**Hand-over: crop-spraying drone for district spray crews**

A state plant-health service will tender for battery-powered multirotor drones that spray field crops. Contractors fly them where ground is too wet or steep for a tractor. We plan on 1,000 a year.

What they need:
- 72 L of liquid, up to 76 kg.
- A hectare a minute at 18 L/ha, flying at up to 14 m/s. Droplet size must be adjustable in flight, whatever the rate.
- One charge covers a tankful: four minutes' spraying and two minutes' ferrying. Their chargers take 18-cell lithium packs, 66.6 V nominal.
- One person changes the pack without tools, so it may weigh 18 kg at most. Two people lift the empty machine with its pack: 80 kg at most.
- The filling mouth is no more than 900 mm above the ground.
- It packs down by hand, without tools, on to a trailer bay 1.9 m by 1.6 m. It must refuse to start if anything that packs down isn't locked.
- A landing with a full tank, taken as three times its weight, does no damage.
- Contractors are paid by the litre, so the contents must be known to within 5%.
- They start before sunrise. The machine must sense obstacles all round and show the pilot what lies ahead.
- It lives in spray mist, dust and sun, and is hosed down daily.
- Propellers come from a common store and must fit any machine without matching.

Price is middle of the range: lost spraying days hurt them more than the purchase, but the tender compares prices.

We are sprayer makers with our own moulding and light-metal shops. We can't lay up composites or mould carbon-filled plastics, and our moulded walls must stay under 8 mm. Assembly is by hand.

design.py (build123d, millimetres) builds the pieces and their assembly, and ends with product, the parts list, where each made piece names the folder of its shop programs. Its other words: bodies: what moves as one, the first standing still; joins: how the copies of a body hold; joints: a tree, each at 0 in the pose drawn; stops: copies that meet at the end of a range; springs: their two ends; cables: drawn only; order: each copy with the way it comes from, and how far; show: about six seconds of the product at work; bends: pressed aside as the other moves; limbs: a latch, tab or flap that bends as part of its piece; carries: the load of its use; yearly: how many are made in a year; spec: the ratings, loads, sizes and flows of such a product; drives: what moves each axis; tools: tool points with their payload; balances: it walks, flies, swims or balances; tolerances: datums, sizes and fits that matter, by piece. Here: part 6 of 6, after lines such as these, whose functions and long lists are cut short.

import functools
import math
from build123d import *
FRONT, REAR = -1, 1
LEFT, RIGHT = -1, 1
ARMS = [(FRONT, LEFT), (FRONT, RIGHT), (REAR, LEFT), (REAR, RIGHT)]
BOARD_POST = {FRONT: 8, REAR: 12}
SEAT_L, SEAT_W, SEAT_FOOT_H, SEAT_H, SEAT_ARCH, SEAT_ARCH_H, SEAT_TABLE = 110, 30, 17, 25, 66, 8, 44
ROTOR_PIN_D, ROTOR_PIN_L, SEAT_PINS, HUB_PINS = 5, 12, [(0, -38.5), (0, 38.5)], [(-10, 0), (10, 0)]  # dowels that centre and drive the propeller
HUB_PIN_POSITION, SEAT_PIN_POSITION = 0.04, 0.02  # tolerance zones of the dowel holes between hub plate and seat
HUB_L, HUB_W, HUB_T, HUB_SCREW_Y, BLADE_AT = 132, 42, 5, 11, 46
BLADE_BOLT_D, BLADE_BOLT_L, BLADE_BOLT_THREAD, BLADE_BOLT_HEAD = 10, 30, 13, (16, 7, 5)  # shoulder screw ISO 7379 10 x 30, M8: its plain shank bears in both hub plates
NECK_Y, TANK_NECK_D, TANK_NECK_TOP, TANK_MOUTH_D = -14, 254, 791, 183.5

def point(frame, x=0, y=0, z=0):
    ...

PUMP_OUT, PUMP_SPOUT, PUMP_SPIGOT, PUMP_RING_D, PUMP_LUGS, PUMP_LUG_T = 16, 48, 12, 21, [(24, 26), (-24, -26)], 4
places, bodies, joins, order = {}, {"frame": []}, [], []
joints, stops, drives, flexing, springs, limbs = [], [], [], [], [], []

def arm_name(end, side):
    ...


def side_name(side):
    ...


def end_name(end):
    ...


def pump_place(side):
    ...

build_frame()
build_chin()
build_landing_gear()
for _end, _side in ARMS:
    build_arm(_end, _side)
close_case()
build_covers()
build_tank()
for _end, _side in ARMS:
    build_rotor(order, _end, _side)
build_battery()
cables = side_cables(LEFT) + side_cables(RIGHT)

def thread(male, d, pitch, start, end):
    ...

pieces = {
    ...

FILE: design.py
    "Hub spacer": {"bought": "spacer sleeve 6.6 x 12 x 21.2", "material": "aluminium", "finish": "#17181b paint", "grams": 4.5},
    "Thick washer M8": {"bought": "hardened thick washer M8, 8.4 x 16 x 4", "material": "stainless steel", "finish": "stainless steel", "grams": 4.6},
    "Conical washer M8": {"bought": "conical spring washer DIN 6796 M8, 8.4 x 18 x 2, pressed flat", "material": "stainless steel", "finish": "stainless steel", "grams": 3.1},
    "Large washer M6": {"bought": "large washer M6, 6.4 x 18 x 1.6", "material": "stainless steel", "finish": "stainless steel", "grams": 3},
    "Large washer M8": {"bought": "large washer M8, 8.4 x 24 x 2", "material": "stainless steel", "finish": "stainless steel", "grams": 6.3},
    "Washer M8": {"bought": "ISO7089 M8", "material": "stainless steel 304", "finish": "stainless steel"},
    "Panel nut M10": {"bought": "panel nut M10 x 1", "material": "brass", "finish": "nickel", "grams": 2, "threads": [thread(False, 10, 1, (0, 0, 0), (0, 0, 3))]},
    "Standoff M3x8": {"bought": "hexagon standoff M3 x 8, male-female", "material": "brass", "finish": "nickel", "grams": 1.5, "threads": [thread(True, 3, 0.5, (0, 0, 0), (0, 0, -4.5)), thread(False, 3, 0.5, (0, 0, BOARD_POST[FRONT]), (0, 0, 1))]},
    "Standoff M3x12": {"bought": "hexagon standoff M3 x 12, female-female", "material": "brass", "finish": "nickel", "grams": 2, "threads": [thread(False, 3, 0.5, (0, 0, 0), (0, 0, BOARD_POST[REAR]))]},
    "Bearing outer ring": {"bought": "BEARING 6004"},
    "Bearing inner ring": {"bought": "BEARING 6004"},
    "Insert M3": {"bought": "INSERT M3x4"},
    "Dowel pin 5x12": {"bought": "ISO2338 5x12", "material": "stainless steel 304", "finish": "stainless steel"},
    "Dowel pin 6x12": {"bought": "ISO2338 6x12", "material": "stainless steel 304", "finish": "stainless steel"},
    "O-ring 21x2": {"bought": "ORING 21x2", "material": "rubber FKM", "finish": "black rubber"},
    "O-ring 36x2": {"bought": "ORING 36x2", "material": "rubber FKM", "finish": "black rubber"},
    "Button screw M3x6": {"bought": "ISO7380 M3x6", "material": "stainless steel 304", "finish": "stainless steel"},
    "Button screw M3x8": {"bought": "ISO7380 M3x8", "material": "stainless steel 304", "finish": "stainless steel"},
    "Button screw M4x10": {"bought": "ISO7380 M4x10", "material": "stainless steel 304", "finish": "stainless steel"},
    "Button screw M4x12": {"bought": "ISO7380 M4x12", "material": "stainless steel 304", "finish": "stainless steel"},
    "Button screw M4x8": {"bought": "ISO7380 M4x8", "material": "stainless steel 304", "finish": "stainless steel"},
    "Button screw M5x10": {"bought": "ISO7380 M5x10", "material": "stainless steel 304", "finish": "stainless steel"},
    "Button screw M5x12": {"bought": "ISO7380 M5x12", "material": "stainless steel 304", "finish": "stainless steel"},
    "Button screw M5x6": {"bought": "ISO7380 M5x6", "material": "stainless steel 304", "finish": "stainless steel"},
    "Lock nut M4": {"bought": "ISO10511 M4", "material": "stainless steel 304", "finish": "blackened steel"},
    "Lock nut M5": {"bought": "ISO7040 M5", "material": "stainless steel 304", "finish": "blackened steel"},
    "Lock nut M8": {"bought": "ISO7040 M8", "material": "stainless steel 304", "finish": "blackened steel"},
    "Screw M3x10": {"bought": "ISO4762 M3x10", "material": "stainless steel 304", "finish": "blackened steel"},
    "Screw M3x12": {"bought": "ISO4762 M3x12", "material": "stainless steel 304", "finish": "blackened steel"},
    "Screw M3x8": {"bought": "ISO4762 M3x8", "material": "stainless steel 304", "finish": "blackened steel"},
    "Screw M4x10": {"bought": "ISO4762 M4x10", "material": "stainless steel 304", "finish": "blackened steel"},
    "Screw M4x12": {"bought": "ISO4762 M4x12", "material": "stainless steel 304", "finish": "blackened steel"},
    "Screw M4x16": {"bought": "ISO4762 M4x16", "material": "stainless steel 304", "finish": "blackened steel"},
    "Screw M4x35": {"bought": "ISO4762 M4x35", "material": "stainless steel 304", "finish": "blackened steel"},
    "Screw M4x40": {"bought": "ISO4762 M4x40", "material": "stainless steel 304", "finish": "blackened steel"},
    "Screw M4x45": {"bought": "ISO4762 M4x45", "material": "stainless steel 304", "finish": "blackened steel"},
    "Screw M4x50": {"bought": "ISO4762 M4x50", "material": "stainless steel 304", "finish": "blackened steel"},
    "Screw M4x8": {"bought": "ISO4762 M4x8", "material": "stainless steel 304", "finish": "blackened steel"},
    "Screw M5x10": {"bought": "ISO4762 M5x10", "material": "stainless steel 304", "finish": "blackened steel"},
    "Screw M5x20": {"bought": "ISO4762 M5x20", "material": "stainless steel 304", "finish": "blackened steel"},
    "Screw M5x25": {"bought": "ISO4762 M5x25", "material": "stainless steel 304", "finish": "blackened steel"},
    "Screw M5x45": {"bought": "ISO4762 M5x45", "material": "stainless steel 304", "finish": "blackened steel"},
    "Screw M5x60": {"bought": "ISO4762 M5x60", "material": "stainless steel 304", "finish": "blackened steel"},
    "Screw M6x12": {"bought": "ISO4762 M6x12", "material": "stainless steel 304", "finish": "blackened steel"},
    "Screw M6x16": {"bought": "ISO4762 M6x16", "material": "stainless steel 304", "finish": "blackened steel"},
    "Screw M6x20": {"bought": "ISO4762 M6x20", "material": "stainless steel 304", "finish": "blackened steel"},
    "Screw M6x45": {"bought": "ISO4762 M6x45", "material": "stainless steel 304", "finish": "blackened steel"},
    "Screw M8x16": {"bought": "ISO4762 M8x16", "material": "stainless steel 304", "finish": "blackened steel"},
    "Screw M8x20": {"bought": "ISO4762 M8x20", "material": "stainless steel 304", "finish": "blackened steel"},
    "Screw M8x25": {"bought": "ISO4762 M8x25", "material": "stainless steel 304", "finish": "blackened steel"},
    "Shoulder screw 10x30": {"bought": "shoulder screw 10 x 30, M8, ISO 7379, 12.9, zinc flake", "material": "alloy steel", "finish": "zinc steel", "grams": 34,
                             "threads": [thread(True, 8, 1.25, (0, 0, -BLADE_BOLT_L), (0, 0, -BLADE_BOLT_L - BLADE_BOLT_THREAD))]},
    "Tapping screw 2.9x13": {"bought": "TAPPING 2.9x13", "material": "stainless steel 304", "finish": "blackened steel"},
    "Tapping screw 2.9x9.5": {"bought": "TAPPING 2.9x9.5", "material": "stainless steel 304", "finish": "blackened steel"},
}

ROTOR_TURNS = {f"{arm_name(end, side)} rotor": -end * side for end, side in ARMS}
SPRAYING = [f"{side_name(side)} {unit}" for side in (LEFT, RIGHT) for unit in ("pump", "atomizer")]

product = {
    "name": "Crop-spraying drone, 72 L",
    "yearly": 1000,
    "pieces": pieces,
    "bodies": bodies,
    "joins": joins,
    "joints": joints,
    "stops": stops,
    "bends": flexing,
    "springs": springs,
    "limbs": limbs,
    "drives": drives,
    "tolerances": {"together": [["Rail block", f"{end_name(end)} {level} plate"] for end in (FRONT, REAR) for level in ("lower", "upper")],
                   "Hub plate": {"features": [{"at": [x, y, HUB_T / 2], "size": "H7", "position": HUB_PIN_POSITION} for x, y in HUB_PINS[:1]]},
                   "Rotor seat": {"features": [{"at": [x, y, SEAT_FOOT_H], "size": "H7", "position": SEAT_PIN_POSITION} for x, y in HUB_PINS]}},
    "tools": [{"on": "Tank-1", "at": [0, -50, 500], "payload_kg": 76}],
    "balances": True,
    "carries": [{"on": ["Tank-1"], "newtons": 745}],
    "cables": cables,
    "order": order,
    "show": [{"move": {name: 180 * turn for name, turn in ROTOR_TURNS.items()}, "seconds": 2},
             {"move": {**{name: 900 * turn for name, turn in ROTOR_TURNS.items()}, **{name: 1440 for name in SPRAYING}}, "seconds": 4, "steady": True}],
    "spec": {"grams": 64000,
             "volts": 66.6,
             "flows": [{"of": "water", "in": [0, NECK_Y, TANK_NECK_TOP - 30], "out": point(pump_place(side), 0, PUMP_SPOUT - 2, PUMP_OUT), "bore": 8} for side in (LEFT, RIGHT)],
             "loads": [{"on": f"Rotor seat-{k}", "newtons": 360, "way": [0, 0, 1]} for k in (1, 3)]},  # thrust in loaded hover
}
